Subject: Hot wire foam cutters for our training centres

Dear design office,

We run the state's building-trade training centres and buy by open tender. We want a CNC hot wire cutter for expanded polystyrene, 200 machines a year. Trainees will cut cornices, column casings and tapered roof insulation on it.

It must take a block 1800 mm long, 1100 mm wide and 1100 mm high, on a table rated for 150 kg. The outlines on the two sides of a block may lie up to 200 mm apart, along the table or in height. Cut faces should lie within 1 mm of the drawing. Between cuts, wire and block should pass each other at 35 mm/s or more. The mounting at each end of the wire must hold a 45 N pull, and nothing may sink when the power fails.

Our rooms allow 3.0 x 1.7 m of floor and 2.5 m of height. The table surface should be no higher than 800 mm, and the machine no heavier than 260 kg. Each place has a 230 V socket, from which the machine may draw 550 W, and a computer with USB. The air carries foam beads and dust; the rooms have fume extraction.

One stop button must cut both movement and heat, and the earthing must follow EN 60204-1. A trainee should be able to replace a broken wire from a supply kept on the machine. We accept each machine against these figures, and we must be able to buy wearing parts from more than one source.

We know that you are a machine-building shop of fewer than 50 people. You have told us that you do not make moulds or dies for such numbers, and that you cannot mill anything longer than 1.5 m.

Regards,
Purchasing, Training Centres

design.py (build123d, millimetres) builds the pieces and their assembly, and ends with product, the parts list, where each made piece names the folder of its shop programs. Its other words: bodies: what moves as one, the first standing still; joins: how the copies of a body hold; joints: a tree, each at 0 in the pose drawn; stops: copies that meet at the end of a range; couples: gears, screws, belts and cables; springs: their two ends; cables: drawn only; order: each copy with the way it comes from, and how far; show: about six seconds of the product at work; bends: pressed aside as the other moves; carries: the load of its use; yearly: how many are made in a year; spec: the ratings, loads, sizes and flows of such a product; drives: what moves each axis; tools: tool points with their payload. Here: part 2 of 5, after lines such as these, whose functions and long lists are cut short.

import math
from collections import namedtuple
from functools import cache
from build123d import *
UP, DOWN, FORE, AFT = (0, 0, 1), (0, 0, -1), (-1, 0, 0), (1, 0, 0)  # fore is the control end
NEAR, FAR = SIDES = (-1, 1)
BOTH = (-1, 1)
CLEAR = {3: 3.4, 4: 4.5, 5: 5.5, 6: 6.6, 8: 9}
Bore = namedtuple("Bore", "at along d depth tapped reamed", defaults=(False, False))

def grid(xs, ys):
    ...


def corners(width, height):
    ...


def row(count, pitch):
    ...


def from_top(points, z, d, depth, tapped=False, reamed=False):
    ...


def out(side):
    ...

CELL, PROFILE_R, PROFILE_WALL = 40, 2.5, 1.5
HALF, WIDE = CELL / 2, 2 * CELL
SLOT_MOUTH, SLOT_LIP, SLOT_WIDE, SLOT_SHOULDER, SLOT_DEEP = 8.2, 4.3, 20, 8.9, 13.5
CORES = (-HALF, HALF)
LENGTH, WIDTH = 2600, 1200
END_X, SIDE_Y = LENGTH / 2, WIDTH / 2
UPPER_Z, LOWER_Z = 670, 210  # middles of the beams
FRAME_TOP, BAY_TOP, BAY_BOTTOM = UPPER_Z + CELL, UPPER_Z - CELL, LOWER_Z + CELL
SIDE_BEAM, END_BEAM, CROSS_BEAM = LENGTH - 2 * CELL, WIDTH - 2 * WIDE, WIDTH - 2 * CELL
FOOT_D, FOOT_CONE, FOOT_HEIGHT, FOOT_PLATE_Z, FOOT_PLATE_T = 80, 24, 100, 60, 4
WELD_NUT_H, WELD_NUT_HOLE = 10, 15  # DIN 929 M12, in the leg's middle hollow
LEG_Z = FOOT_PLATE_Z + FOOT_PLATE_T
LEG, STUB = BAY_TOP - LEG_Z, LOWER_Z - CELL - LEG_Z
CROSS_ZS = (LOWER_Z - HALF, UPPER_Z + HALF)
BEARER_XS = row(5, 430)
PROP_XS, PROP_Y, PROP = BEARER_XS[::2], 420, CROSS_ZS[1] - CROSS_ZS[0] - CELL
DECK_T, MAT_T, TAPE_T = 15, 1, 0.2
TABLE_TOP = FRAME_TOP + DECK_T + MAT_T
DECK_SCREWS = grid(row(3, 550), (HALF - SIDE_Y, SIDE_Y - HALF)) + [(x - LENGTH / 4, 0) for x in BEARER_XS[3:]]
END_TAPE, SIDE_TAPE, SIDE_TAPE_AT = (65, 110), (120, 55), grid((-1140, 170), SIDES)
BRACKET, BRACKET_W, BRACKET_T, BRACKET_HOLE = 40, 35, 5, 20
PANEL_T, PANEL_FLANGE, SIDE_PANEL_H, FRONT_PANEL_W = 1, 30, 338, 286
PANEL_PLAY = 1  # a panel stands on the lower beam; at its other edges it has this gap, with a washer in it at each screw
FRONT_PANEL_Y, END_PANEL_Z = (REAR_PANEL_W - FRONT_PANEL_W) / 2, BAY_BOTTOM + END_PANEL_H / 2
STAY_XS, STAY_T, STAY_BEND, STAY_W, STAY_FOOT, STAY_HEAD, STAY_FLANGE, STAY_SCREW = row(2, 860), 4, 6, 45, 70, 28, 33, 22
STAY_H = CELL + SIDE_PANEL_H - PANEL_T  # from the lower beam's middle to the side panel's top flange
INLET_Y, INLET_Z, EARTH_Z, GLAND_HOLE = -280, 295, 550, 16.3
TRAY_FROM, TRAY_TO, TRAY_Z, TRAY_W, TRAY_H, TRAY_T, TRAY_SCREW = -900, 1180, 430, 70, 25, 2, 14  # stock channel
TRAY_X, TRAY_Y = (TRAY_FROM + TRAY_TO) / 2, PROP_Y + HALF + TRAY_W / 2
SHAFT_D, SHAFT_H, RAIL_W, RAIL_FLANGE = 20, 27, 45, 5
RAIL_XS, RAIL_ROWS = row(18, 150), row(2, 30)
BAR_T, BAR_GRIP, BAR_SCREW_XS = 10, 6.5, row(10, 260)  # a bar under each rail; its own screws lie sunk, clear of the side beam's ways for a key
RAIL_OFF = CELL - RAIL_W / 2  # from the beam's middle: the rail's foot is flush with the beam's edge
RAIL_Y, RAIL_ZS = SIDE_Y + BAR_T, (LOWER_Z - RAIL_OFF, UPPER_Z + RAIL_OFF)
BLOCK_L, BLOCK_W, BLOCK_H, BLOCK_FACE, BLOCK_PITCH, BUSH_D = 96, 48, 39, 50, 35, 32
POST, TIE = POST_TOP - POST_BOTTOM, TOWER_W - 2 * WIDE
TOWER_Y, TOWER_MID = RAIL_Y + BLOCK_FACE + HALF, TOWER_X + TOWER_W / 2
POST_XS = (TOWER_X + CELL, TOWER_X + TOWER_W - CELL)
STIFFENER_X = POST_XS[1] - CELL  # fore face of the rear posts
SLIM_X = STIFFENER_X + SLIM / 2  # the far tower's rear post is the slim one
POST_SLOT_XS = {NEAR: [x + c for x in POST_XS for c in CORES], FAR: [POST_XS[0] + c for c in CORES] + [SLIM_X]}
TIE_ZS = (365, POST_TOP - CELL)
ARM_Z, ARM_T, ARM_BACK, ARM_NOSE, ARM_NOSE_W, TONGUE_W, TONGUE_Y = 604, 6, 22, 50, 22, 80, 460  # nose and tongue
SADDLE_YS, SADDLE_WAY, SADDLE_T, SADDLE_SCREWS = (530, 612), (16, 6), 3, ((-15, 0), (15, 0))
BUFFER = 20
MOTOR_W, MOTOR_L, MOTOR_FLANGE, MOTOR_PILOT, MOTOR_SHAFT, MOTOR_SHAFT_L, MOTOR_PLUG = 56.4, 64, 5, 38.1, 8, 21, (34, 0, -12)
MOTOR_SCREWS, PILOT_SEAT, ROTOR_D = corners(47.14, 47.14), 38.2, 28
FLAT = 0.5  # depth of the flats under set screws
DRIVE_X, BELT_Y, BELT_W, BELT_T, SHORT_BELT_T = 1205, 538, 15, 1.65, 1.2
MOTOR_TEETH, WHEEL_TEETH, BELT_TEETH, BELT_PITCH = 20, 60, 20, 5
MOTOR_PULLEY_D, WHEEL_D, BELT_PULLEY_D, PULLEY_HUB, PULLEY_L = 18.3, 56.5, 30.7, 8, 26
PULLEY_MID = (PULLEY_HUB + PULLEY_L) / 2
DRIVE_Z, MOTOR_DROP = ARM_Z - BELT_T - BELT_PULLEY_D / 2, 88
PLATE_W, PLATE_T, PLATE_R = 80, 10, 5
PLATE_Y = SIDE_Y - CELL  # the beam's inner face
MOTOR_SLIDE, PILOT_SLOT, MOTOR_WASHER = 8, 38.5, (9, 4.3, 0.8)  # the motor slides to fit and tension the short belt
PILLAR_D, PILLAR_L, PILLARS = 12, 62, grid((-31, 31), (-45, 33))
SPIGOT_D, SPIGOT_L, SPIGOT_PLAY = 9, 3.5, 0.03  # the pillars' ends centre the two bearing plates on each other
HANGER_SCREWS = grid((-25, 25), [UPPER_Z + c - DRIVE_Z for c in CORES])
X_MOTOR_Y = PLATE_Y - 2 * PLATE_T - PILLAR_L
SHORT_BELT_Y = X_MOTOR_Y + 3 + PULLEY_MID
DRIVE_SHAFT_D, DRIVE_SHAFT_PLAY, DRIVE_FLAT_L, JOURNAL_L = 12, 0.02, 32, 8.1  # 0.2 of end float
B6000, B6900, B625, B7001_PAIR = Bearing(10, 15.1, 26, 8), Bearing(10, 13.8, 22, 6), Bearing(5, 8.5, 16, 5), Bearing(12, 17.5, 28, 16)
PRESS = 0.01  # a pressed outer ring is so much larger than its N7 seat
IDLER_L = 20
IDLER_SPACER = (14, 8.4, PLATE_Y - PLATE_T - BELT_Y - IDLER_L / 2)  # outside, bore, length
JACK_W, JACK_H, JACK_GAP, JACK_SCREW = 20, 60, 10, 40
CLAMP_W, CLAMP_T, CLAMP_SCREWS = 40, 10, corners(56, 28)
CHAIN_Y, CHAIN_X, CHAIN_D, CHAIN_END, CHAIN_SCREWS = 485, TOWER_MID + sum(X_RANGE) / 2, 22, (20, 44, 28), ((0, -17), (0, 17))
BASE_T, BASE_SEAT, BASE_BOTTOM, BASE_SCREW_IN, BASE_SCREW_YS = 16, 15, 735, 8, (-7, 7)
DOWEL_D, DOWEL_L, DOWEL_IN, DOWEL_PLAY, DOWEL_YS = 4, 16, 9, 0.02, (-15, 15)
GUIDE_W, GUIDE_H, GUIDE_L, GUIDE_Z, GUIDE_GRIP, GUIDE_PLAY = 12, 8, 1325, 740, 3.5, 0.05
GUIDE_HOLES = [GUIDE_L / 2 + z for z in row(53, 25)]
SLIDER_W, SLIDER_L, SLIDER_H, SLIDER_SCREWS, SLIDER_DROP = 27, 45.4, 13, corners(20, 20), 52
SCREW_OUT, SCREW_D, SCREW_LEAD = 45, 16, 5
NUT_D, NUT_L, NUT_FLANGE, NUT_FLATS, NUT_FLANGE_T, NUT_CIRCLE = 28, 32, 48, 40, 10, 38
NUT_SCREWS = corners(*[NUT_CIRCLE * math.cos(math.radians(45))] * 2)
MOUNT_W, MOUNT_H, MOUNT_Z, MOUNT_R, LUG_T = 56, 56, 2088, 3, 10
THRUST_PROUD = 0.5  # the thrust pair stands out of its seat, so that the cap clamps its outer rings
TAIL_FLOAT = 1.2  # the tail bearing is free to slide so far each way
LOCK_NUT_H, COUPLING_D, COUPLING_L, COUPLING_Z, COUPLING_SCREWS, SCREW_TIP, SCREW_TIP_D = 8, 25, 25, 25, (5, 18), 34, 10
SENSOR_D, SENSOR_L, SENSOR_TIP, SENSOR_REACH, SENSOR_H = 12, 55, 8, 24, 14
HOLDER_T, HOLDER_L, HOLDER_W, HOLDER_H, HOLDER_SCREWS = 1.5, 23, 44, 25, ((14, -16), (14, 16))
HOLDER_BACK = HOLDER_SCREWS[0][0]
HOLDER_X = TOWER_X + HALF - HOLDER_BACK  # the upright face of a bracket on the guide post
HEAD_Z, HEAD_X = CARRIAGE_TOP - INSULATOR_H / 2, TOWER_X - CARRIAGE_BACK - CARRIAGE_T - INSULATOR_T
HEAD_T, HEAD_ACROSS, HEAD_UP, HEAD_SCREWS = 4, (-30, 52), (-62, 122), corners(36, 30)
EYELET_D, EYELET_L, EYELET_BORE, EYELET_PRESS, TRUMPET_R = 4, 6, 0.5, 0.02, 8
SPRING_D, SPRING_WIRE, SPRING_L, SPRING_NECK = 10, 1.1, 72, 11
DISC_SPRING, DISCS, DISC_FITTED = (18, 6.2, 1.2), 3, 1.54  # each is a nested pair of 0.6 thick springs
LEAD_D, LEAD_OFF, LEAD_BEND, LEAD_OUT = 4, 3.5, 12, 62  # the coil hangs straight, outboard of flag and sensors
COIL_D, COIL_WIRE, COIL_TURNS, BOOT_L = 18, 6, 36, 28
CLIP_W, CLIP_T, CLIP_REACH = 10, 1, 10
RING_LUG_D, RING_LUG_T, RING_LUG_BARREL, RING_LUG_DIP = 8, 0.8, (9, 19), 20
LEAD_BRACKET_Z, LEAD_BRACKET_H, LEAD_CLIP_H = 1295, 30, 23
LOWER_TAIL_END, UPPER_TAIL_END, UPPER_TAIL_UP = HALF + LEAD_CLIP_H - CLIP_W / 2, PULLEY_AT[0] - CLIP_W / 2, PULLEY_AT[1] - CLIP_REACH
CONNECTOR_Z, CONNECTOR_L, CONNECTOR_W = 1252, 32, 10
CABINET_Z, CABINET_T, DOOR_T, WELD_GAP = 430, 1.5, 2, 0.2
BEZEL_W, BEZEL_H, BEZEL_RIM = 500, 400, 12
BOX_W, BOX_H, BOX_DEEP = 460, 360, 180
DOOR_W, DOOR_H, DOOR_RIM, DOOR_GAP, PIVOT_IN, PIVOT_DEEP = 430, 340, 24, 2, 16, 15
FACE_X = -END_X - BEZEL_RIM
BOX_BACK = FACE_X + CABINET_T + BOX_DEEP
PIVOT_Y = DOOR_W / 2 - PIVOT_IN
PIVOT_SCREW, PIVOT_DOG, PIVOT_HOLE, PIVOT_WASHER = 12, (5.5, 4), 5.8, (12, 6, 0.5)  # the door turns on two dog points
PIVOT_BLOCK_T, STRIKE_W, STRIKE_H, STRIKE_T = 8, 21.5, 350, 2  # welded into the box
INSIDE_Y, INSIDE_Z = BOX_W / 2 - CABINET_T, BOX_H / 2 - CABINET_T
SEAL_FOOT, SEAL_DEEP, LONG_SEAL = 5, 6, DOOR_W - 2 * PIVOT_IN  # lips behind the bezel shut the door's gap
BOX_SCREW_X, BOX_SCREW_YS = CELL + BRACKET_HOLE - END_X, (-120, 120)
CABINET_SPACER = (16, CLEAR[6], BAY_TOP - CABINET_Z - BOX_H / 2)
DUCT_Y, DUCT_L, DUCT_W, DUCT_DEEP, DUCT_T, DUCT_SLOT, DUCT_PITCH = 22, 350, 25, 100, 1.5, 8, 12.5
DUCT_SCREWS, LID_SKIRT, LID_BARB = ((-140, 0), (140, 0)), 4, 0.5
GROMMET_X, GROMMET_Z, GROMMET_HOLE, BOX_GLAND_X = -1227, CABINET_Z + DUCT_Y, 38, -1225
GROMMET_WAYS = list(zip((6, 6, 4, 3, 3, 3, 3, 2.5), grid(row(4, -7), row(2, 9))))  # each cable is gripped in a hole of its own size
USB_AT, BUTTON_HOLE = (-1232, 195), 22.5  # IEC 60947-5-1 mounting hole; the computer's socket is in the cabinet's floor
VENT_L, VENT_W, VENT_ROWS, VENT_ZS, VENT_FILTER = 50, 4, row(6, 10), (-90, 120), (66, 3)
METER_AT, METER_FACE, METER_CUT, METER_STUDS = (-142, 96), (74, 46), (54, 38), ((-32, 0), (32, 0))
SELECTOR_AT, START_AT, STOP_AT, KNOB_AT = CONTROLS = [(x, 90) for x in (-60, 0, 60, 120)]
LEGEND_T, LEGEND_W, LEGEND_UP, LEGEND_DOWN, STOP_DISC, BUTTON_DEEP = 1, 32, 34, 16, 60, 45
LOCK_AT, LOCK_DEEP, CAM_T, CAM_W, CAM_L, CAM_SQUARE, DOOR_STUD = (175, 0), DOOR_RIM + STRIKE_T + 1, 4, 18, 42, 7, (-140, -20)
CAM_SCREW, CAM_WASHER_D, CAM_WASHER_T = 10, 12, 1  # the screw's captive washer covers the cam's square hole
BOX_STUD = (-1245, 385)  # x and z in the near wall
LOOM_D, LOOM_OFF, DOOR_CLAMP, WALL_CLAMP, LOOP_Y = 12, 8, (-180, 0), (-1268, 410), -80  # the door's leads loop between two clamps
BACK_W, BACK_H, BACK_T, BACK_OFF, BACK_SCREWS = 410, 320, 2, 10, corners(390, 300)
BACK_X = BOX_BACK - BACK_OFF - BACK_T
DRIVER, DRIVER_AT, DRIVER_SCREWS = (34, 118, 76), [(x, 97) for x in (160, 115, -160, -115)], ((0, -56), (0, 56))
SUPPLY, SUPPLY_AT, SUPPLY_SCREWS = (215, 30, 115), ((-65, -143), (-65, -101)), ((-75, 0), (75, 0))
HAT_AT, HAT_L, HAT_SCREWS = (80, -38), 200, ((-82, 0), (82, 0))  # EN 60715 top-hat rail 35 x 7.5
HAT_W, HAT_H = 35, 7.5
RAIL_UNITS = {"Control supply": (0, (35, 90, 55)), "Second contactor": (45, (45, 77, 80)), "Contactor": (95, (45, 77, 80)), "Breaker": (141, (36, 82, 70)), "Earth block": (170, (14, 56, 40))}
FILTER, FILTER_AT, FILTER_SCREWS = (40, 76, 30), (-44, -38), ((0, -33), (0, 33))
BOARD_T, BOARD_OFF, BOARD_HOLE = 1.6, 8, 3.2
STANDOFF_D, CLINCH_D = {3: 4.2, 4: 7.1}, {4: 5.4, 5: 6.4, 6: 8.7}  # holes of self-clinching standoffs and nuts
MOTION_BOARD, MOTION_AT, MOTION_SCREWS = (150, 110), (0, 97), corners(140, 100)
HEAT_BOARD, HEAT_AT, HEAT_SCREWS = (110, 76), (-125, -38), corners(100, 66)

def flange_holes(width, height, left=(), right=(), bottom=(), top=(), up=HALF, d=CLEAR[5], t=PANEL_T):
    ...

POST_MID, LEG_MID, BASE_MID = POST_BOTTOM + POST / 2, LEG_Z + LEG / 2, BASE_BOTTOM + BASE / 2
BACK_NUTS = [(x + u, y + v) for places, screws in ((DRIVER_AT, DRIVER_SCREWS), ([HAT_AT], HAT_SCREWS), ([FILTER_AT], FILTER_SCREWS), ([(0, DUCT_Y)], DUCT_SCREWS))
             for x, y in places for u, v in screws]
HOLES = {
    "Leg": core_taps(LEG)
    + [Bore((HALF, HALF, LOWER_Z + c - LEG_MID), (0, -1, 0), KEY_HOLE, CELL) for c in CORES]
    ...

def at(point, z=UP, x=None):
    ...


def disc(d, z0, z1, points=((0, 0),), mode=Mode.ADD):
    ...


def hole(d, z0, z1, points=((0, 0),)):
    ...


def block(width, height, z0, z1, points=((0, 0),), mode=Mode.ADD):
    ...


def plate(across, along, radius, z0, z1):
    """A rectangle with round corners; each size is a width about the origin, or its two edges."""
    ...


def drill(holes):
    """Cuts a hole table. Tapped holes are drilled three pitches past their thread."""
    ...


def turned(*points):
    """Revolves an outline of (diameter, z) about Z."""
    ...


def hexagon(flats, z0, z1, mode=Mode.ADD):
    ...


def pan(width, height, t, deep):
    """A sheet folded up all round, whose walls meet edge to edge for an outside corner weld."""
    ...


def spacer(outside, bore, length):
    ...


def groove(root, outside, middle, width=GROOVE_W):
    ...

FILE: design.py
# ---- Made pieces: cabinet
def make_cabinet_box():
    def in_wall(x, z, d, both=False):
        return flange_holes(BOX_W, BOX_H, [z - CABINET_Z] * both, [z - CABINET_Z], up=BOX_BACK - x, d=d, t=CABINET_T)

    def in_floor(x, ys, d, roof=True):
        return flange_holes(BOX_W, BOX_H, bottom=[-y for y in ys], top=[-y for y in ys] * roof, up=BOX_BACK - x, d=d, t=CABINET_T)

    with BuildPart() as piece:
        pan(BOX_W, BOX_H, CABINET_T, BOX_DEEP)
        hole(STANDOFF_D[4], 0, CABINET_T, BACK_SCREWS)
        drill(in_floor(BOX_SCREW_X, BOX_SCREW_YS, CLINCH_D[6]) + in_floor(FACE_X + PIVOT_DEEP, [PIVOT_Y], CLEAR[8]) + in_floor(USB_AT[0], USB_AT[1:], BUTTON_HOLE, roof=False))
        drill(in_wall(GROMMET_X, GROMMET_Z, GROMMET_HOLE, both=True) + in_wall(BOX_GLAND_X, INLET_Z, GLAND_HOLE) + in_wall(*BOX_STUD, 5))
        with BuildSketch(Plane.YZ):
            with Locations(*[(z + up, VENT_L) for z, up in grid(VENT_ZS, VENT_ROWS)]):
                SlotOverall(VENT_L, VENT_W, rotation=90)
        extrude(amount=BOX_W, both=True, mode=Mode.SUBTRACT)
    return piece.part


def make_bezel():
    with BuildPart() as piece:
        pan(BEZEL_W, BEZEL_H, CABINET_T, BEZEL_RIM)
        block(DOOR_W + 2 * DOOR_GAP, DOOR_H + 2 * DOOR_GAP, 0, CABINET_T, mode=Mode.SUBTRACT)
    return piece.part


def make_door():
    def from_inside(points):
        return [(-x, y) for x, y in points]

    with BuildPart() as piece:
        pan(DOOR_W, DOOR_H, DOOR_T, DOOR_RIM)
        drill(flange_holes(DOOR_W, DOOR_H, bottom=[PIVOT_Y], top=[PIVOT_Y], up=PIVOT_DEEP, d=PIVOT_HOLE, t=DOOR_T))
        hole(BUTTON_HOLE, 0, DOOR_T, from_inside(CONTROLS))
        hole(GLAND_HOLE, 0, DOOR_T, from_inside([LOCK_AT]))
        hole(5, 0, DOOR_T, from_inside([DOOR_STUD]))  # M5 clinch stud for the earth lead
        block(*METER_CUT, 0, DOOR_T, from_inside([METER_AT]), Mode.SUBTRACT)
        hole(CLEAR[3], 0, DOOR_T, from_inside([(METER_AT[0] + x, METER_AT[1] + y) for x, y in METER_STUDS]))
    return piece.part


def make_door_strike():
    # The door shuts on its front, and the lock's cam turns behind it.
    with BuildPart() as piece:
        block(STRIKE_W, STRIKE_H, 0, STRIKE_T)
    return piece.part


def make_pivot_block():
    with BuildPart() as piece:
        plate((PIVOT_Y - INSIDE_Y, PIVOT_IN), 2 * (PIVOT_DEEP - CABINET_T), 3, 0, PIVOT_BLOCK_T)
        drill(HOLES["Pivot block"])
    return piece.part


def make_cabinet_spacer():
    return spacer(*CABINET_SPACER)


def make_lock_cam():
    with BuildPart() as piece:
        plate((-CAM_W / 2, CAM_L), CAM_W, 4, 0, CAM_T)
        block(CAM_SQUARE + 0.2, CAM_SQUARE + 0.2, 0, CAM_T, mode=Mode.SUBTRACT)
    return piece.part


def make_legend_plate():
    with BuildPart() as piece:
        plate(LEGEND_W, (-LEGEND_DOWN, LEGEND_UP), 4, 0, LEGEND_T)
        hole(BUTTON_HOLE, 0, LEGEND_T)
    return piece.part


def make_stop_disc():
    with BuildPart() as piece:
        disc(STOP_DISC, 0, LEGEND_T)
        hole(BUTTON_HOLE, 0, LEGEND_T)
    return piece.part


BOARD_POSTS = [(x + u, y + v) for (x, y), screws in ((MOTION_AT, MOTION_SCREWS), (HEAT_AT, HEAT_SCREWS)) for u, v in screws]


def make_back_plate():
    with BuildPart() as piece:
        plate(BACK_W, BACK_H, 4, 0, BACK_T)
        hole(CLEAR[4], 0, BACK_T, BACK_SCREWS + [(x + u, y + v) for x, y in SUPPLY_AT for u, v in SUPPLY_SCREWS])
        hole(STANDOFF_D[3], 0, BACK_T, BOARD_POSTS)
        hole(CLINCH_D[4], 0, BACK_T, BACK_NUTS)
    return piece.part


def board(size, screws):
    with BuildPart() as piece:
        block(*size, 0, BOARD_T)
        hole(BOARD_HOLE, 0, BOARD_T, screws)
    return piece.part


def make_motion_board():
    return board(MOTION_BOARD, MOTION_SCREWS)


def make_heat_board():
    return board(HEAT_BOARD, HEAT_SCREWS)


# ---- Standard parts
def make_cap_screw(d, length):
    head, key = {3: (5.5, 2.5), 4: (7, 3), 5: (8.5, 4), 6: (10, 5), 8: (13, 6)}[d]
    with BuildPart() as piece:
        disc(d, -length, 0)
        disc(head, 0, d)
        hexagon(key, 0.45 * d, d, Mode.SUBTRACT)
    return piece.part


def make_button_screw(d, length):
    head, key = {3: (5.7, 2), 4: (7.6, 2.5), 5: (9.5, 3), 6: (10.5, 4), 8: (14, 5)}[d]
    with BuildPart() as piece:
        turned((0, -length), (d, -length), (d, 0), (head, 0), (head, 0.17 * d), (0.8 * d, 0.55 * d), (0, 0.55 * d))
        hexagon(key, 0.2 * d, d, Mode.SUBTRACT)
    return piece.part


def make_deck_screw():
    with BuildPart() as piece:
        turned((0, -25), (6, -25), (6, -3.72), (13.44, 0), (0, 0))
        hexagon(4, -2.6, 0, Mode.SUBTRACT)
    return piece.part


SET_SCREW, TOOTHED_WASHER = 6, (10, 5.3, 0.6)


def make_set_screw():
    with BuildPart() as piece:
        turned((0, -SET_SCREW), (3, -SET_SCREW), (4, 0.5 - SET_SCREW), (4, 0), (0, 0))
        hexagon(2, -2, 0, Mode.SUBTRACT)
    return piece.part


def make_pivot_screw():
    with BuildPart() as piece:
        disc(8, PIVOT_DOG[1] - PIVOT_SCREW, 0)
        disc(PIVOT_DOG[0], -PIVOT_SCREW, 0)
        hexagon(4, -4, 0, Mode.SUBTRACT)
    return piece.part


def make_cam_screw():
    screw = make_button_screw(4, CAM_SCREW)
    with BuildPart() as piece:
        disc(CAM_WASHER_D, 0, CAM_WASHER_T)
        with Locations((0, 0, CAM_WASHER_T)):
            add(screw)
    return piece.part


def make_dowel():
    with BuildPart() as piece:
        disc(DOWEL_D, 0, DOWEL_L)
        chamfer(piece.edges().filter_by(GeomType.CIRCLE), 0.3)
    return piece.part


def make_jack_screw():
    with BuildPart() as piece:
        hexagon(8, 0, 3.5)
        turned((0, -JACK_SCREW), (3.8, -JACK_SCREW), (5, 0.6 - JACK_SCREW), (5, 0), (0, 0))
    return piece.part


def make_nut(d, flats, height):
    with BuildPart() as piece:
        hexagon(flats, 0, height)
        hole(d, 0, height)
    return piece.part


def make_nylon_nut(d, flats, body, height):
    with BuildPart() as piece:
        hexagon(flats, 0, body)
        disc(0.9 * flats, 0, height)
        hole(d, 0, height)
    return piece.part


def make_weld_nut():
    with BuildPart() as piece:
        hexagon(19, 0, WELD_NUT_H)
        disc(WELD_NUT_HOLE - 0.2, -1.2, 0)
        hole(12, -1.2, WELD_NUT_H)
    return piece.part


def make_clinch_nut(d, outside, height):
    with BuildPart() as piece:
        turned((d, -0.9), (CLINCH_D[d], -0.9), (CLINCH_D[d], 0), (outside, 0), (outside, height), (d, height))
    return piece.part


def make_ring(outside, bore, height):
    with BuildPart() as piece:
        disc(outside, 0, height)
        hole(bore, 0, height)
    return piece.part


def make_inner_ring(bearing):
    return make_ring(bearing.ring, bearing.bore, bearing.width)


def make_outer_ring(bearing):
    return make_ring(bearing.outside, bearing.ring + 0.1, bearing.width)


def make_earth_stud():
    with BuildPart() as piece:
        disc(5, 0, 10)
    return piece.part


def make_gland():
    with BuildPart() as piece:
        turned((8, -8), (16, -8), (16, 0), (15.2, 0), (15.2, 5.5), (21.3, 5.5), (21.3, 19), (15.2, 25), (8, 25))
        hexagon(19, 0, 3.5)
        hole(8, -8, 25)
    return piece.part


SLOT_NUT_TOP, SLOT_NUT_BOTTOM, HAMMER_NUT_BOTTOM = 1 - SLOT_LIP, -SLOT_LIP - 6.5, -SLOT_LIP - 4.5


def make_slot_nut(d):
    # Its sprung ball bears on the slot's floor, so it stays where it is put.
    flank = [(SLOT_MOUTH / 2 - 0.2, SLOT_NUT_TOP), (SLOT_MOUTH / 2 - 0.2, -SLOT_LIP), (6.8, -SLOT_LIP), (6.8, -SLOT_LIP - 2), (3.5, SLOT_NUT_BOTTOM)]
    with BuildPart() as piece:
        with BuildSketch(Plane.YZ.offset(-7)):
            Polygon(*[(-y, z) for y, z in flank], *reversed(flank), align=None)
        extrude(amount=18)
        with Locations((7.5, 0, 2.5 - SLOT_DEEP)):
            Sphere(2.5)
        hole(d, SLOT_NUT_BOTTOM, 0)
    return piece.part


def make_hammer_nut(d):
    with BuildPart() as piece:
        block(SLOT_MOUTH - 0.2, 17, HAMMER_NUT_BOTTOM, -SLOT_LIP)
        disc(SLOT_MOUTH - 0.4, -SLOT_LIP, SLOT_NUT_TOP)
        hole(d, HAMMER_NUT_BOTTOM, 0)
    return piece.part


# ---- Bought units: frame and guides
def make_foot():
    with BuildPart() as piece:
        turned((0, 0), (FOOT_D, 0), (FOOT_D, 4), (30, FOOT_CONE), (12, FOOT_CONE), (12, FOOT_HEIGHT), (0, FOOT_HEIGHT))
        hexagon(17, FOOT_CONE, FOOT_CONE + 7)
    return piece.part


def make_corner_bracket():
    with BuildPart() as piece:
        with BuildSketch(Plane.XZ):
            Polygon((0, 0), (BRACKET, 0), (BRACKET, BRACKET_T), (BRACKET_T, BRACKET), (0, BRACKET), align=None)
        extrude(amount=BRACKET_W / 2, both=True)
        block(BRACKET, BRACKET_W - 6, BRACKET_T, BRACKET, [(BRACKET_T + BRACKET / 2, 0)], Mode.SUBTRACT)
        drill([Bore((BRACKET_HOLE, 0, 0), UP, CLEAR[6], BRACKET_T), Bore((0, 0, BRACKET_HOLE), AFT, CLEAR[6], BRACKET_T)])
    return piece.part


def make_slot_cover(bottom, top):
    edge, wall, barb = SLOT_MOUTH / 2, 0.8, 0.4
    leg = [(edge, 0), (edge, -SLOT_LIP), (edge + barb, -SLOT_LIP), (edge - barb, -SLOT_LIP - 1.5), (edge - wall, -SLOT_LIP - 1.5), (edge - wall, -wall)]
    with BuildPart() as piece:
        with BuildSketch(Plane.YZ):
            Polygon(*[(-y, z) for y, z in leg], *reversed(leg), align=None)
        extrude(amount=top - bottom)
    return piece.part


def make_cable_saddle():
    width, height = SADDLE_WAY
    with BuildPart() as piece:
        plate(40, 9, 4, 0, SADDLE_T)
        block(width + 5, 9, 0, height + 2.5)
        block(width, 9, 0, height, mode=Mode.SUBTRACT)
        hole(CLEAR[4], 0, SADDLE_T, SADDLE_SCREWS)
    return piece.part


def make_tape(size):
    with BuildPart() as piece:
        block(*size, 0, TAPE_T)
    return piece.part


def make_x_rail():
    flank = [(RAIL_W / 2, 0), (RAIL_W / 2, RAIL_FLANGE), (9.5, RAIL_FLANGE), (4, 14), (4, SHAFT_H)]
    with BuildPart() as piece:
        with BuildSketch(Plane.YZ.offset(-END_X)):
            Polygon(*flank, *[(-y, z) for y, z in reversed(flank)], align=None)
            with Locations((0, SHAFT_H)):
                Circle(SHAFT_D / 2)
        extrude(amount=LENGTH)
        hole(CLEAR[5], 0, RAIL_FLANGE, grid(RAIL_XS, RAIL_ROWS))
    return piece.part


BLOCK_MOUTH = [(-10, 10), (10, 10), (5, 18), (5, SHAFT_H), (-5, SHAFT_H), (-5, 18)]
BLOCK_HOLES = from_top(grid(row(3, BLOCK_PITCH), row(2, BLOCK_PITCH)), BLOCK_FACE, 6, 11, True)


def make_x_block():
    with BuildPart() as piece:
        with BuildSketch(Plane.YZ.offset(-BLOCK_L / 2)) as section:
            with Locations((0, BLOCK_FACE - BLOCK_H / 2)):
                Rectangle(BLOCK_W, BLOCK_H)
            chamfer(section.vertices().group_by(Axis.Y)[0], 5)
            with Locations((0, SHAFT_H)):
                Circle(BUSH_D / 2, mode=Mode.SUBTRACT)
            Polygon(*BLOCK_MOUTH, align=None, mode=Mode.SUBTRACT)
        extrude(amount=BLOCK_L)
        drill(BLOCK_HOLES)
    return piece.part


def make_ball_bushing():
    with BuildPart() as piece:
        with BuildSketch(Plane.YZ.offset(-BLOCK_L / 2)):
            with Locations((0, SHAFT_H)):
                Circle(BUSH_D / 2)
                Circle(SHAFT_D / 2 + 0.03, mode=Mode.SUBTRACT)
            Polygon(*BLOCK_MOUTH, align=None, mode=Mode.SUBTRACT)
        extrude(amount=BLOCK_L)
    return piece.part


def guide_section(play):
    flank = [(GUIDE_W / 2, 0), (GUIDE_W / 2, 4.5), (GUIDE_W / 2 - 1.2, 5.7), (GUIDE_W / 2, 6.9), (GUIDE_W / 2, GUIDE_H + play)]
    return [(y + play, z) for y, z in flank] + [(-y - play, z) for y, z in reversed(flank)]


def make_lift_rail():
    with BuildPart() as piece:
        with BuildSketch(Plane.YZ):
            Polygon(*guide_section(0), align=None)
        extrude(amount=GUIDE_L)
        hole(3.5, 0, GUIDE_H, grid(GUIDE_HOLES, [0]))
        hole(6, GUIDE_GRIP, GUIDE_H, grid(GUIDE_HOLES, [0]))
    return piece.part


SLIDER_HOLES = from_top(SLIDER_SCREWS, SLIDER_H, 3, 3.5, True)


def make_lift_block():
    with BuildPart() as piece:
        block(SLIDER_L, SLIDER_W, 3, SLIDER_H)
        with BuildSketch(Plane.YZ):
            Polygon(*guide_section(0.04), align=None)
        extrude(amount=SLIDER_L, both=True, mode=Mode.SUBTRACT)
        drill(SLIDER_HOLES)
    return piece.part


def make_x_buffer():
    with BuildPart() as piece:
        disc(BUFFER, 0, BUFFER)
        fillet(piece.edges().sort_by(Axis.Z)[-1], 2)
        disc(6, -10, 0)
    return piece.part


# ---- Bought units: drives
def make_motor():
    with BuildPart() as piece:
        plate(MOTOR_W, MOTOR_W, 4, -MOTOR_L, 0)
        with BuildSketch(Plane.XY.offset(-MOTOR_L)):
            with Locations(*corners(MOTOR_W, MOTOR_W)):
                RectangleRounded(19, 19, 4.5)
        extrude(amount=MOTOR_L - MOTOR_FLANGE, mode=Mode.SUBTRACT)
        disc(MOTOR_PILOT, 0, 1.6)
        block(8, 16, MOTOR_PLUG[2] - 5, MOTOR_PLUG[2] + 5, [(MOTOR_PLUG[0] - 4, 0)])  # keyed socket
        hole(5, -MOTOR_FLANGE, 0, MOTOR_SCREWS)
        hole(MOTOR_SHAFT + 0.1, 4 - MOTOR_L, 2)
        hole(ROTOR_D + 0.2, 10.9 - MOTOR_L, -10.9)
    return piece.part


def make_motor_shaft():
    with BuildPart() as piece:
        disc(MOTOR_SHAFT, 4.1 - MOTOR_L, MOTOR_SHAFT_L)
        disc(ROTOR_D, 11 - MOTOR_L, -11)
        chamfer(piece.edges().sort_by(Axis.Z)[-1], 0.3)
        block(2 * FLAT, MOTOR_SHAFT, 3, MOTOR_SHAFT_L, [(MOTOR_SHAFT / 2, 0)], Mode.SUBTRACT)
    return piece.part


def hub_taps(hub, bore, zs=(PULLEY_HUB / 2,)):
    return [Bore((hub / 2, 0, z), FORE, 4, (hub - bore) / 2 + 1, True) for z in zs]


MOTOR_HUB, WHEEL_HUB = 22, 25


def timing_pulley(d, teeth, tooth, hub, bore):
    with BuildPart() as piece:
        with BuildSketch(Plane.XY.offset(PULLEY_HUB)):
            Circle(d / 2)
            with PolarLocations(d / 2 - 0.2 * tooth, teeth, start_angle=180 / teeth):
                Circle(tooth / 2, mode=Mode.SUBTRACT)
        extrude(amount=PULLEY_L - PULLEY_HUB)
        disc(hub, 0, PULLEY_HUB)
        for z in (PULLEY_HUB, PULLEY_L - 1):
            disc(d + 5, z, z + 1)
        hole(bore, 0, PULLEY_L)
        drill(hub_taps(hub, bore))
    return piece.part


def make_motor_pulley():
    return timing_pulley(MOTOR_PULLEY_D, MOTOR_TEETH, 1.8, MOTOR_HUB, MOTOR_SHAFT)


def make_reduction_pulley():
    return timing_pulley(WHEEL_D, WHEEL_TEETH, 1.8, WHEEL_HUB, DRIVE_SHAFT_D)


def make_belt_pulley():
    return timing_pulley(BELT_PULLEY_D, BELT_TEETH, 3.1, WHEEL_HUB, DRIVE_SHAFT_D)


def make_idler():
    with BuildPart() as piece:
        disc(BELT_PULLEY_D + 5, 1, IDLER_L - 1)
        groove(BELT_PULLEY_D, BELT_PULLEY_D + 5, IDLER_L / 2, BELT_W + 1)
        hole(12.1, 0, IDLER_L)
    return piece.part


def belt(d1, d2, span, t):
    # A belt round a wheel at the origin and one at span along X; its back only, without teeth
    lean = math.asin((d1 - d2) / 2 / span)
    with BuildPart() as piece:
        with BuildSketch():
            for more, mode in ((t, Mode.ADD), (0, Mode.SUBTRACT)):
                r1, r2 = d1 / 2 + more, d2 / 2 + more
                (x1, y1), (x2, y2) = (r1 * math.sin(lean), r1 * math.cos(lean)), (span + r2 * math.sin(lean), r2 * math.cos(lean))
                with BuildLine():
                    ThreePointArc((x1, y1), (-r1, 0), (x1, -y1))
                    Line((x1, -y1), (x2, -y2))
                    ThreePointArc((x2, -y2), (span + r2, 0), (x2, y2))
                    Line((x2, y2), (x1, y1))
                make_face(mode=mode)
        extrude(amount=BELT_W / 2, both=True)
    return piece.part


def make_long_belt():
    return belt(BELT_PULLEY_D, BELT_PULLEY_D, 2 * DRIVE_X, BELT_T)


def make_short_belt():
    return belt(WHEEL_D, MOTOR_PULLEY_D, MOTOR_DROP, SHORT_BELT_T)


def make_belt_clamp():
    with BuildPart() as piece:
        block(TONGUE_W, CLAMP_W, 0, CLAMP_T)
        block(TONGUE_W, BELT_W + 1, 0, BELT_T, mode=Mode.SUBTRACT)
        block(3, BELT_W + 1, BELT_T, BELT_T + 2, grid(row(15, BELT_PITCH), [0]), Mode.SUBTRACT)
        hole(CLEAR[5], 0, CLAMP_T, CLAMP_SCREWS)
    return piece.part


CHAIN_END_HOLES = [Bore((x, y, 0), UP, 4, 12, True) for x, y in CHAIN_SCREWS]


def make_chain_end():
    length, width, height = CHAIN_END
    with BuildPart() as piece:
        block(length, width, 0, height)
        block(length, CHAIN_D + 2, 2, height - 2, mode=Mode.SUBTRACT)
        drill(CHAIN_END_HOLES)
    return piece.part


def make_ball_screw():
    foot, seat_top = BASE_BOTTOM - TAIL_FLOAT - MOUNT_Z + THRUST_PROUD, B7001_PAIR.width + LOCK_NUT_H
    with BuildPart() as piece:
        disc(B6900.bore + PRESS, foot - B6900.width - 1, foot + 1)
        disc(SCREW_TIP_D, 0, SCREW_TIP)
        chamfer(piece.edges().filter_by(GeomType.CIRCLE), 0.3)
        disc(13, foot, foot + 2)
        disc(SCREW_D, foot + 2, 0)
        disc(B7001_PAIR.bore, 0, seat_top)
        block(2 * FLAT, SCREW_TIP_D, seat_top + 1, SCREW_TIP, [(SCREW_TIP_D / 2, 0)], Mode.SUBTRACT)
    return piece.part


def make_ball_nut():
    with BuildPart() as piece:
        with BuildSketch():
            Circle(NUT_FLANGE / 2)
            Rectangle(NUT_FLATS, NUT_FLANGE, mode=Mode.INTERSECT)
        extrude(amount=NUT_FLANGE_T)
        disc(NUT_D - 0.05, -NUT_L, 0)
        hole(SCREW_D + 0.1, -NUT_L, NUT_FLANGE_T)
        hole(CLEAR[5], 0, NUT_FLANGE_T, NUT_SCREWS + grid([0], row(2, NUT_CIRCLE)))
    return piece.part


def make_lock_nut():
    with BuildPart() as piece:
        disc(16, 0, 1)
        hexagon(17, 1, LOCK_NUT_H - 1)
        hole(12, 0, LOCK_NUT_H)
    return piece.part


COUPLING_HOLES = hub_taps(COUPLING_D, SCREW_TIP_D, COUPLING_SCREWS[:1]) + hub_taps(COUPLING_D, MOTOR_SHAFT, COUPLING_SCREWS[1:])


def make_coupling():
    with BuildPart() as piece:
        disc(COUPLING_D, 0, COUPLING_L)
        for z in (10, 13):
            groove(COUPLING_D - 6, COUPLING_D, z, 1)
        hole(MOTOR_SHAFT, 0, COUPLING_L)
        hole(SCREW_TIP_D, 0, SCREW_TIP - COUPLING_Z + 0.5)
        drill(COUPLING_HOLES)
    return piece.part


def make_sensor():
    with BuildPart() as piece:
        disc(SENSOR_D, SENSOR_REACH - SENSOR_L + 8, SENSOR_REACH - SENSOR_TIP)
        disc(8, SENSOR_REACH - SENSOR_L, 0)  # keyed M8 plug
    return piece.part


def make_sensor_tip():
    with BuildPart() as piece:
        disc(SENSOR_D - 1.5, SENSOR_REACH - SENSOR_TIP, SENSOR_REACH)
    return piece.part


# ---- Bought units: wire
EYE_R = (SPRING_D - SPRING_WIRE) / 2


def make_wire_spring():
    # 13 N as fitted, 9 N with the wire hot, 25 N at a taper of 280, and 50 N where it would meet the pulley.
    with BuildPart() as piece:
        disc(SPRING_D, SPRING_NECK, SPRING_L - EYE_R)
        hole(SPRING_D - 2 * SPRING_WIRE, SPRING_NECK + SPRING_WIRE, SPRING_L)
        disc(0.8 * SPRING_WIRE, EYE_R, SPRING_NECK)
        block(SPRING_WIRE + 0.2, SPRING_D - 1, SPRING_L - EYE_R - SPRING_WIRE, SPRING_L - EYE_R)
        with Locations(*[at((0, 0, z), AFT) for z in (0, SPRING_L)]):
            Torus(EYE_R, SPRING_WIRE / 2)
    return piece.part


def make_spool_spring():
    # Nested pairs of disc springs in series, squeezed 0.8 to 570 N: the spool holds the wire up to about 66 N, and pays it out beyond.
    outside, bore, t = DISC_SPRING
    section = [(outside - 1, 0), (outside, 0), (outside, t), (bore + 1, DISC_FITTED), (bore, DISC_FITTED), (bore, DISC_FITTED - t)]
    with BuildPart() as piece:
        for k in range(DISCS):
            turned(*[(d, k * DISC_FITTED + (DISC_FITTED - z if k % 2 else z)) for d, z in section])
    return piece.part


def make_eyelet():
    half = EYELET_L / 2
    mouth = EYELET_BORE / 2 + TRUMPET_R - math.sqrt(TRUMPET_R ** 2 - half ** 2)
    with BuildPart() as piece:
        with BuildSketch(Plane.XZ) as section:
            with BuildLine():
                Polyline((mouth, -half), (EYELET_D / 2, -half), (EYELET_D / 2, half), (mouth, half))
                ThreePointArc((mouth, half), (EYELET_BORE / 2, 0), (mouth, -half))
            make_face()
            chamfer(section.vertices().group_by(Axis.X)[-1], 0.3)
        revolve(axis=Axis.Z)
    return piece.part


def lead_ends(side, outboard=LEAD_OUT):
    """A point on each of the coiled lead's two level tails, the tower's first."""
    return (Vector(HOLDER_X - LEAD_OFF, side * (TOWER_Y + outboard), LEAD_BRACKET_Z + CLIP_REACH),
            Vector(HEAD_X + LEAD_OFF, side * (TOWER_Y + outboard), HEAD_Z + UPPER_TAIL_UP))

def make_coiled_lead():
    # Both tails leave their clips level, so they bend alike whether the carriage is above or below.
    low, high = lead_ends(FAR)
    length = (high - low).length
    start = LEAD_BEND + BOOT_L - 4
    pitch = (length - 2 * start) / COIL_TURNS
    path = Wire([Edge.make_helix(pitch, pitch, (COIL_D - COIL_WIRE) / 2, (0, 0, start + k * pitch)) for k in range(COIL_TURNS)])
    boot = ((0, 0), (LEAD_D + 2, 0), (COIL_D + 1, BOOT_L / 2), (COIL_D + 1, BOOT_L), (0, BOOT_L))
    tails = ((0, 1, LEAD_OUT - LOWER_TAIL_END), (length, -1, LEAD_OUT - UPPER_TAIL_END))
    with BuildPart() as piece:
        with BuildSketch(Plane(path @ 0, z_dir=path % 0)):
            Circle(COIL_WIRE / 2)
        sweep(path=path, is_frenet=True)
        for end, way, reach in tails:
            turned(*[(d, end + way * (LEAD_BEND + z)) for d, z in boot][::way])
            with BuildLine(Plane.XZ) as tail:
                FilletPolyline((reach, end), (0, end), (0, end + way * (LEAD_BEND + 2)), radius=LEAD_BEND)
            with BuildSketch(Plane((reach, 0, end), z_dir=FORE)):
                Circle(LEAD_D / 2)
            sweep(path=tail.line)
    return piece.part


def make_lead_clip():
    with BuildPart() as piece:
        plate((-CLIP_W / 2, CLIP_REACH), CLIP_W, 2, 0, CLIP_T)
        with BuildSketch(Plane.XZ):
            with Locations((CLIP_REACH, LEAD_OFF)):
                Circle(LEAD_OFF)
                Circle(LEAD_D / 2, mode=Mode.SUBTRACT)
        extrude(amount=CLIP_W / 2, both=True)
        hole(5.3, 0, CLIP_T)
    return piece.part


def make_lead_lug():
    start, end = RING_LUG_BARREL
    with BuildPart() as piece:
        disc(RING_LUG_D, 0, RING_LUG_T)
        block(start + 2, LEAD_D, 0, RING_LUG_T, [(start / 2 + 1, 0)])
        with BuildSketch(Plane.YZ.offset(start)):
            with Locations((0, LEAD_OFF)):
                Circle(LEAD_OFF - 0.3)
                Circle(LEAD_D / 2, mode=Mode.SUBTRACT)
        extrude(amount=end - start)
        hole(4.3, 0, RING_LUG_T)
    return piece.part


def make_lead_connector():
    middle = -HOLDER_BACK - LEAD_OFF
    with BuildPart() as piece:
        plate((middle, 6), 12, 3, 0, HOLDER_T)
        block(CONNECTOR_W, CONNECTOR_L, 0, CONNECTOR_W, [(middle, 0)])
        block(4, 12, CONNECTOR_W, CONNECTOR_W + 2, [(middle, 0)])  # latch
        hole(CLEAR[5], 0, HOLDER_T)
    return piece.part


# ---- Bought units: controls and electrics
BUTTON_STROKE, STEM_D, STEM_L = 4, 6, 6


def make_control_body():
    with BuildPart() as piece:
        disc(29, 0, 9)
        chamfer(piece.edges().sort_by(Axis.Z)[-1], 1.5)
        disc(22, -16, 0)
        block(15, 15, -BUTTON_DEEP, -16)
        hole(23.2, 9 - BUTTON_STROKE, 9)
        hole(STEM_D + 0.1, -STEM_L - BUTTON_STROKE, 9)
    return piece.part


def make_selector_handle():
    with BuildPart() as piece:
        disc(25, 9, 14)
        plate(8, 32, 3, 14, 27)
        disc(STEM_D, -STEM_L, 9)
    return piece.part


def make_start_cap():
    with BuildPart() as piece:
        disc(23, 9, 14)
        fillet(piece.edges().sort_by(Axis.Z)[-1], 2)
        disc(STEM_D, -STEM_L, 9)
    return piece.part


def make_stop_cap():
    with BuildPart() as piece:
        disc(40, 20, 34)
        fillet(piece.edges().sort_by(Axis.Z)[-1], 7)
        disc(23, 9, 20)
        disc(STEM_D, -STEM_L, 9)
    return piece.part


def make_heat_knob():
    with BuildPart() as piece:
        turned((0, -STEM_L), (STEM_D, -STEM_L), (STEM_D, 9), (34, 9), (34, 12), (27, 13), (25, 27), (0, 27))
    return piece.part


def make_meter():
    with BuildPart() as piece:
        plate(*METER_FACE, 2, 0, 5)
        block(METER_FACE[0] - 16, METER_FACE[1] - 16, 4, 5, mode=Mode.SUBTRACT)
        block(METER_CUT[0] - 1, METER_CUT[1] - 1, -26, 0)
        disc(3, -8, 0, METER_STUDS)
    return piece.part


def make_lock_barrel():
    with BuildPart() as piece:
        turned((11.1, 1 - LOCK_DEEP), (16, 1 - LOCK_DEEP), (16, 0), (26, 0), (26, 2), (21, 6), (11.1, 6))
    return piece.part


LOCK_HOLES = [Bore((0, 0, 0.2 - LOCK_DEEP - CAM_T), UP, 4, 10, True)]


def make_lock_plug():
    with BuildPart() as piece:
        disc(11, -LOCK_DEEP, 6.1)
        plate(4, 20, 1.5, 6.1, 18)
        block(CAM_SQUARE, CAM_SQUARE, LOCK_HOLES[0].at[2], -LOCK_DEEP)
        drill(LOCK_HOLES)
    return piece.part


def make_usb_socket():
    with BuildPart() as piece:
        disc(28, 0, 3)
        disc(22, -24, 0)
        block(8.5, 8, -8, 3, mode=Mode.SUBTRACT)  # USB type B
    return piece.part


def make_grommet():
    lip = GROMMET_HOLE + 5
    with BuildPart() as piece:
        turned((0, -CABINET_T - 2), (lip - 2, -CABINET_T - 2), (lip - 2, -CABINET_T), (GROMMET_HOLE, -CABINET_T), (GROMMET_HOLE, 0), (lip, 0), (lip, 2), (0, 2))
        for d, way in GROMMET_WAYS:
            hole(d, -CABINET_T - 2, 2, [way])
    return piece.part


def make_vent_filter():
    size, t = VENT_FILTER
    with BuildPart() as piece:
        plate(size, size, 4, 0, t)
        block(size - 10, size - 10, 0, t - 1, mode=Mode.SUBTRACT)
    return piece.part


def make_door_seal(length):
    heel = DOOR_GAP + 1
    with BuildPart() as piece:
        with BuildSketch(Plane.XZ):
            Polygon((heel, 0), (heel + SEAL_FOOT, 0), (heel + SEAL_FOOT, 1.5), (heel + 1, 1.5), (1, SEAL_DEEP), (0, SEAL_DEEP), (0, SEAL_DEEP - 1), align=None)
        extrude(amount=length / 2, both=True)
    return piece.part


def make_loom_clamp():
    with BuildPart() as piece:
        plate(25, 25, 3, 0, 1.5)
        with BuildSketch(Plane.YZ):
            with Locations((0, LOOM_OFF)):
                Circle(LOOM_D / 2 + 1.5)
                Circle(LOOM_D / 2, mode=Mode.SUBTRACT)
        extrude(amount=5, both=True)
    return piece.part


def make_duct():
    with BuildPart() as piece:
        block(DUCT_L, DUCT_W, 0, DUCT_DEEP)
        block(DUCT_L, DUCT_W - 2 * DUCT_T, DUCT_T, DUCT_DEEP, mode=Mode.SUBTRACT)
        block(DUCT_L, 2 * LID_BARB, DUCT_DEEP - LID_SKIRT, DUCT_DEEP - LID_SKIRT / 2, grid([0], row(2, DUCT_W)), Mode.SUBTRACT)
        block(DUCT_SLOT, DUCT_W, 12, DUCT_DEEP, grid(row(round(DUCT_L / DUCT_PITCH) - 1, DUCT_PITCH), [0]), Mode.SUBTRACT)
        hole(CLEAR[4], 0, DUCT_T, DUCT_SCREWS)
    return piece.part


def make_duct_lid():
    edge = DUCT_W / 2
    skirt = [(edge + 1, 1), (edge + 1, -LID_SKIRT), (edge, -LID_SKIRT), (edge - LID_BARB, -LID_SKIRT / 2), (edge, -LID_SKIRT / 2), (edge, 0)]
    with BuildPart() as piece:
        with BuildSketch(Plane.YZ):
            Polygon(*[(-y, z) for y, z in skirt], *reversed(skirt), align=None)
        extrude(amount=DUCT_L / 2, both=True)
    return piece.part


def make_driver():
    width, height, depth = DRIVER
    with BuildPart() as piece:
        block(width, height, 0, 3)
        block(width, height - 20, 3, depth - 10)
        block(8, height, 8, 11, [(width / 2 - 4, 0)], Mode.SUBTRACT)
        for z in range(14, depth - 14, 6):  # fins
            block(8, height, z, z + 3, [(width / 2 - 4, 0)], Mode.SUBTRACT)
        block(12, 34, depth - 10, depth, [(0, -26), (0, 26)])  # power and signal plugs
        hole(CLEAR[4], 0, 3, DRIVER_SCREWS)
        block(CLEAR[4], 6, 0, 3, grid([0], row(2, height)), Mode.SUBTRACT)
    return piece.part


SUPPLY_HOLES = [Bore((x, y, 0), UP, 4, 5, True) for x, y in SUPPLY_SCREWS]


def make_supply():
    length, height, depth = SUPPLY
    with BuildPart() as piece:
        block(length, height, 0, depth)
        block(4, height - 10, depth - 2, depth, grid(row(14, 10), [0]), Mode.SUBTRACT)  # vents
        drill(SUPPLY_HOLES)
    return piece.part


def make_filter():
    width, height, depth = FILTER
    with BuildPart() as piece:
        plate(width / 2, height, 4, 0, 1)
        plate(width, height - 22, 3, 0, depth)
        hole(CLEAR[4], 0, 1, FILTER_SCREWS)
    return piece.part


def make_hat_rail():
    flank = [(13.5, 0), (13.5, HAT_H - 1), (HAT_W / 2, HAT_H - 1), (HAT_W / 2, HAT_H), (12.5, HAT_H), (12.5, 1)]
    with BuildPart() as piece:
        with BuildSketch(Plane.YZ):
            Polygon(*flank, *[(-y, z) for y, z in reversed(flank)], align=None)
        extrude(amount=HAT_L / 2, both=True)
        hole(CLEAR[4], 0, 1, HAT_SCREWS)
    return piece.part


def make_rail_unit(name):
    width, height, depth = RAIL_UNITS[name][1]
    with BuildPart() as piece:
        block(width, height, HAT_H - 3, depth - 15)
        block(width, height / 2, depth - 15, depth)
        block(width, HAT_W, HAT_H - 1, HAT_H, mode=Mode.SUBTRACT)
        block(width, HAT_W - 4, 0, HAT_H, mode=Mode.SUBTRACT)
    return piece.part


def make_mains_plug():
    with BuildPart() as piece:
        plate((0, 40), 34, 6, 0, 22)
        block(18, 1.5, 4, 10, [(49, -7), (49, 7)])
        block(21, 1.5, 13, 19, [(50.5, 0)])
    return piece.part


# ---- Where the copies stand. Each list has the near side's copies first, then the far side's.
PLACES = {}


def on(name, spots):
    """The same spots on every copy of a piece."""
    return [place * spot for place in PLACES[name] for spot in spots]


def above(points, z):
    return [Pos(x, y, z) for x, y in points]


def below(points, z):
    return [at((x, y, z), DOWN, AFT) for x, y in points]


def raised(places, by):
    return [place * Pos(0, 0, by) for place in places]


def upright(point, facing):
    """Z as given and Y up."""
    return at(point, facing, Vector(UP).cross(Vector(facing)))


def set_screws(name, shaft, zs=(PULLEY_HUB / 2,)):
    return on(name, [at((shaft / 2 - FLAT + SET_SCREW, 0, z), AFT) for z in zs])


def end_screws(name, length, cores=CORES):
    """Screws in a profile's cores whose heads slide in the next profile's slot."""
    return on(name, [at((c, 0, e * (length / 2 + SLOT_LIP)), (0, 0, e)) for e in BOTH for c in cores])


def flange_slots(name):
    return on(name, [at(h.at, h.along, Vector(h.along).cross(Vector(UP))) for h in HOLES[name]])


def on_head(side, spot, off=0):
    return Vector(HEAD_X - HEAD_T - off, side * (TOWER_Y + spot[0]), HEAD_Z + spot[1])


DOOR_FACE, BACK_FACE = upright((FACE_X, 0, CABINET_Z), FORE), upright((BACK_X, 0, CABINET_Z), FORE)
LEG_XS, BEAM_Y = (HALF - END_X, END_X - HALF), SIDE_Y - HALF
PLUG_AT = (-950, -100, 0)

# Table
PLACES["Leg"] = [at((x, s * (SIDE_Y - CELL), LEG_MID), UP, out(s)) for s in SIDES for x in LEG_XS]
PLACES["Stub leg"] = [Pos(0, s * BEAM_Y, LEG_Z + STUB / 2) for s in SIDES]
PLACES["Side beam"] = [at((0, s * BEAM_Y, z), (-s * e, 0, 0), (0, 0, e)) for s in SIDES for e, z in zip(BOTH, (LOWER_Z, UPPER_Z))]
PLACES["Upper end beam"] = [at((x, 0, UPPER_Z), out(FAR), UP) for x in LEG_XS]
PLACES["Lower end beam"] = [at((x, 0, LOWER_Z), out(FAR), UP) for x in LEG_XS]
PLACES["Cross beam"] = [at((x, 0, CROSS_ZS[0]), out(FAR), DOWN) for x in PROP_XS] + [at((x, 0, CROSS_ZS[1]), out(FAR), UP) for x in BEARER_XS]
PLACES["Upright"] = [Pos(x, s * PROP_Y, sum(CROSS_ZS) / 2) for s in SIDES for x in PROP_XS]
PLACES["Foot plate"] = [at((p.position.X, p.position.Y, LEG_Z), DOWN, p.x_axis.direction) for p in PLACES["Leg"] + PLACES["Stub leg"]]
PLACES["Foot plate screw"] = on("Foot plate", above(grid(CORES, [0]), FOOT_PLATE_T))
PLACES["Weld nut"] = on("Foot plate", below([(0, 0)], 0))
PLACES["Foot"] = [Pos(p.position.X, p.position.Y, 0) for p in PLACES["Foot plate"]]
PLACES["Foot nut"] = raised(PLACES["Foot plate"], FOOT_PLATE_T)
PLACES["Side beam screw"] = end_screws("Side beam", SIDE_BEAM)
PLACES["End beam screw"] = end_screws("Lower end beam", END_BEAM)
PLACES["Leg screw"] = on("Leg", above(grid(CORES, [0]), LEG / 2 + SLOT_LIP))
PLACES["Stub screw"] = on("Stub leg", above(grid(CORES, [0]), STUB / 2 + SLOT_LIP))
PLACES["Cross beam screw"] = end_screws("Cross beam", CROSS_BEAM, [0])
PLACES["Upright screw"] = end_screws("Upright", PROP, [0])
PLACES["Deck board"] = [at((e * LENGTH / 4, 0, FRAME_TOP), UP, (e, 0, 0)) for e in BOTH]
PLACES["Deck screw"] = on("Deck board", above(DECK_SCREWS, DECK_T - 0.03))
PLACES["Deck mat"] = [Pos(0, 0, FRAME_TOP + DECK_T)]
TAPE_X, TAPE_Y = END_X - END_TAPE[0] / 2 - 2, SIDE_Y - END_TAPE[1] / 2 - 2
PLACES["End tape"] = above(grid([-TAPE_X], row(3, TAPE_Y)) + [(TAPE_X, -TAPE_Y)], TABLE_TOP)
PLACES["Side tape"] = [Pos(x, s * (SIDE_Y - SIDE_TAPE[1] / 2 - 2), TABLE_TOP) for x, s in SIDE_TAPE_AT]
PLACES["Side panel"] = [upright((0, s * SIDE_Y, BAY_BOTTOM + SIDE_PANEL_H / 2), out(-s)) for s in SIDES]
PLACES["Inlet panel"] = [upright((-END_X, -FRONT_PANEL_Y, END_PANEL_Z), AFT)]
PLACES["Front panel"] = [upright((-END_X, FRONT_PANEL_Y, END_PANEL_Z), AFT)]
PLACES["Rear panel"] = [upright((END_X, 0, END_PANEL_Z), FORE)]
PLACES["Near tray"] = [Pos(TRAY_X, -TRAY_Y, TRAY_Z)]
PLACES["Far tray"] = [Pos(TRAY_X, TRAY_Y, TRAY_Z)]
PANEL_HOLES = [slot for name in ("Side panel", "Inlet panel", "Front panel", "Rear panel") for slot in flange_slots(name)]
PANEL_SLOTS = [slot * Pos(0, 0, -PANEL_PLAY * (slot.position.Z > BAY_BOTTOM + 1)) for slot in PANEL_HOLES]
TRAY_SLOTS = [at((x, s * (PROP_Y + HALF), TRAY_Z + TRAY_SCREW), out(s), UP) for s in SIDES for x in PROP_XS]
PLACES["Panel screw"] = raised(PANEL_HOLES, PANEL_T)
PLACES["Panel washer"] = [slot for slot in PANEL_SLOTS if slot.position.Z > BAY_BOTTOM + 1]
PLACES["Tray screw"] = raised(TRAY_SLOTS, TRAY_T)
PLACES["Panel stay"] = [upright((x + s * STAY_SCREW, s * PLATE_Y, LOWER_Z), (-s, 0, 0)) for s in SIDES for x in STAY_XS]
STAY_SLOTS = on("Panel stay", [at((0, c, STAY_SCREW), AFT, UP) for c in CORES])
PLACES["Stay foot screw"] = raised(STAY_SLOTS, STAY_T)
PLACES["Stay head screw"] = on("Panel stay", [at((-HALF, STAY_H - STAY_T, STAY_SCREW), (0, -1, 0))])
PLACES["Stay nut"] = on("Stay head screw", below([(0, 0)], -STAY_T - PANEL_T))
PLACES["Leg bracket"] = [at((e * CELL, s * BEAM_Y, LOWER_Z - CELL), DOWN, (e, 0, 0)) for s in SIDES for e in BOTH]
PLACES["Tower bracket"] = [at((STIFFENER_X, s * TOWER_Y, z + e * CELL), (0, 0, e), FORE) for s in SIDES for z, e in ((TIE_ZS[0], -1), (TIE_ZS[0], 1), (TIE_ZS[1], -1))]
BRACKET_SLOTS = [Pos(BRACKET_HOLE, 0, 0), at((0, 0, BRACKET_HOLE), AFT, UP)]
PLACES["Leg bracket screw"] = raised(on("Leg bracket", BRACKET_SLOTS), BRACKET_T)
PLACES["Tower bracket screw"] = raised(on("Tower bracket", BRACKET_SLOTS), BRACKET_T)

# X guides and drives
PLACES["Rail bar"] = on("Side beam", [at((RAIL_OFF, HALF, 0), (0, 1, 0), UP)])
BAR_SLOTS = on("Side beam", [at((HALF, HALF, z), (0, 1, 0), UP) for z in BAR_SCREW_XS])
PLACES["Bar screw"] = raised(BAR_SLOTS, BAR_GRIP)
PLACES["X rail"] = [at((0, s * RAIL_Y, z), out(s), AFT) for s in SIDES for z in RAIL_ZS]
PLACES["Rail screw"] = on("Rail bar", above(grid(RAIL_XS, RAIL_ROWS), BAR_T + RAIL_FLANGE))
PLACES["X block"] = PLACES["Ball bushing"] = [at((x - BLOCK_PITCH, s * RAIL_Y, z), out(s), AFT) for s in SIDES for z in RAIL_ZS for x in POST_SLOT_XS[s][::2]]
PLACES["Block bolt"] = on("X block", above(grid([BLOCK_PITCH], row(2, BLOCK_PITCH)), BLOCK_FACE + CELL - SLOT_DEEP))
PLACES["X buffer"] = [at((e * SIDE_BEAM / 2, s * BEAM_Y, ARM_Z + ARM_T / 2), (-e, 0, 0), UP) for s in SIDES for e in BOTH]
PLACES["Drive plate"] = [upright((-DRIVE_X, s * PLATE_Y, DRIVE_Z), out(-s)) for s in SIDES]
PLACES["Motor plate"] = [upright((-DRIVE_X, s * X_MOTOR_Y, DRIVE_Z), out(s)) for s in SIDES]
PLACES["Pillar"] = on("Drive plate", above(PILLARS, PLATE_T - SPIGOT_L))
PLACES["Outer pillar screw"] = on("Drive plate", below(PILLARS, 0))
PLACES["Inner pillar screw"] = on("Motor plate", below(PILLARS, 0))
PLACES["Drive shaft"] = [at((-DRIVE_X, s * (X_MOTOR_Y + PLATE_T - B6000.width), DRIVE_Z), out(s), UP) for s in SIDES]
PLACES["Shaft bearing outer"] = PLACES["Shaft bearing inner"] = raised([p for pair in zip(PLACES["Drive plate"], PLACES["Motor plate"]) for p in pair], PLATE_T - B6000.width)
PLACES["Belt pulley"] = [at((-DRIVE_X, s * (BELT_Y - PULLEY_MID), DRIVE_Z), out(s), UP) for s in SIDES]
PLACES["Reduction pulley"] = [at((-DRIVE_X, s * (SHORT_BELT_Y + PULLEY_MID), DRIVE_Z), out(-s), UP) for s in SIDES]
PLACES["X motor"] = PLACES["X motor shaft"] = [at((-DRIVE_X, s * X_MOTOR_Y, DRIVE_Z - MOTOR_DROP), out(s), DOWN) for s in SIDES]
PLACES["X motor screw"] = on("X motor", below(MOTOR_SCREWS, -MOTOR_FLANGE))
PLACES["X motor washer"] = on("X motor", above(MOTOR_SCREWS, PLATE_T))
PLACES["X motor nut"] = raised(PLACES["X motor washer"], MOTOR_WASHER[2])
PLACES["Motor pulley"] = raised(PLACES["X motor"], SHORT_BELT_Y - PULLEY_MID - X_MOTOR_Y)
PLACES["Belt pulley screw"] = set_screws("Belt pulley", DRIVE_SHAFT_D)
PLACES["Reduction pulley screw"] = set_screws("Reduction pulley", DRIVE_SHAFT_D)
PLACES["Motor pulley screw"] = set_screws("Motor pulley", MOTOR_SHAFT)
PLACES["Short belt"] = [at((-DRIVE_X, s * SHORT_BELT_Y, DRIVE_Z), out(s), DOWN) for s in SIDES]
PLACES["Long belt"] = [at((-DRIVE_X, s * BELT_Y, DRIVE_Z), out(s), AFT) for s in SIDES]
PLACES["Idler plate"] = [upright((DRIVE_X, s * PLATE_Y, DRIVE_Z), out(-s)) for s in SIDES]
PLACES["Idler spacer"] = raised(PLACES["Idler plate"], PLATE_T)
PLACES["Idler"] = PLACES["Idler sleeve"] = raised(PLACES["Idler spacer"], IDLER_SPACER[2])
PLACES["Idler screw"] = raised(PLACES["Idler"], IDLER_L)
PLACES["Jack block"] = [upright((DRIVE_X - PLATE_W / 2 - JACK_GAP - JACK_W / 2, s * PLATE_Y, UPPER_Z), out(-s)) for s in SIDES]
PLACES["Jack screw"] = [at((DRIVE_X - PLATE_W / 2 - JACK_SCREW, s * (PLATE_Y - PLATE_T / 2), UPPER_Z), FORE) for s in SIDES]
PLACES["Jack nut"] = raised(PLACES["Jack screw"], JACK_GAP + JACK_W - JACK_SCREW)
HANGER_SLOTS = on("Drive plate", above(HANGER_SCREWS, 0)) + on("Idler plate", above(HANGER_SCREWS, 0)) + on("Jack block", above(grid([0], CORES), 0))
PLACES["Hanger screw"] = raised(HANGER_SLOTS, PLATE_T)
PLACES["Fixed chain end"] = [Pos(CHAIN_X, s * CHAIN_Y, TRAY_Z + TRAY_T) for s in SIDES]
PLACES["Fixed chain screw"] = on("Fixed chain end", below(CHAIN_SCREWS, -TRAY_T))

# Towers
PLACES["Post"] = [Pos(x, -TOWER_Y, POST_MID) for x in POST_XS] + [Pos(POST_XS[0], TOWER_Y, POST_MID)]
PLACES["Slim post"] = [Pos(SLIM_X, TOWER_Y, POST_MID)]
PLACES["Tie"] = [at((TOWER_MID, s * TOWER_Y, z), AFT, UP) for s in SIDES for z in TIE_ZS]
PLACES["Tie screw"] = end_screws("Tie", TIE)
PLACES["Arm angle"] = [at((TOWER_MID, s * (TOWER_Y - HALF), ARM_Z), (s, 0, 0), out(-s)) for s in SIDES]
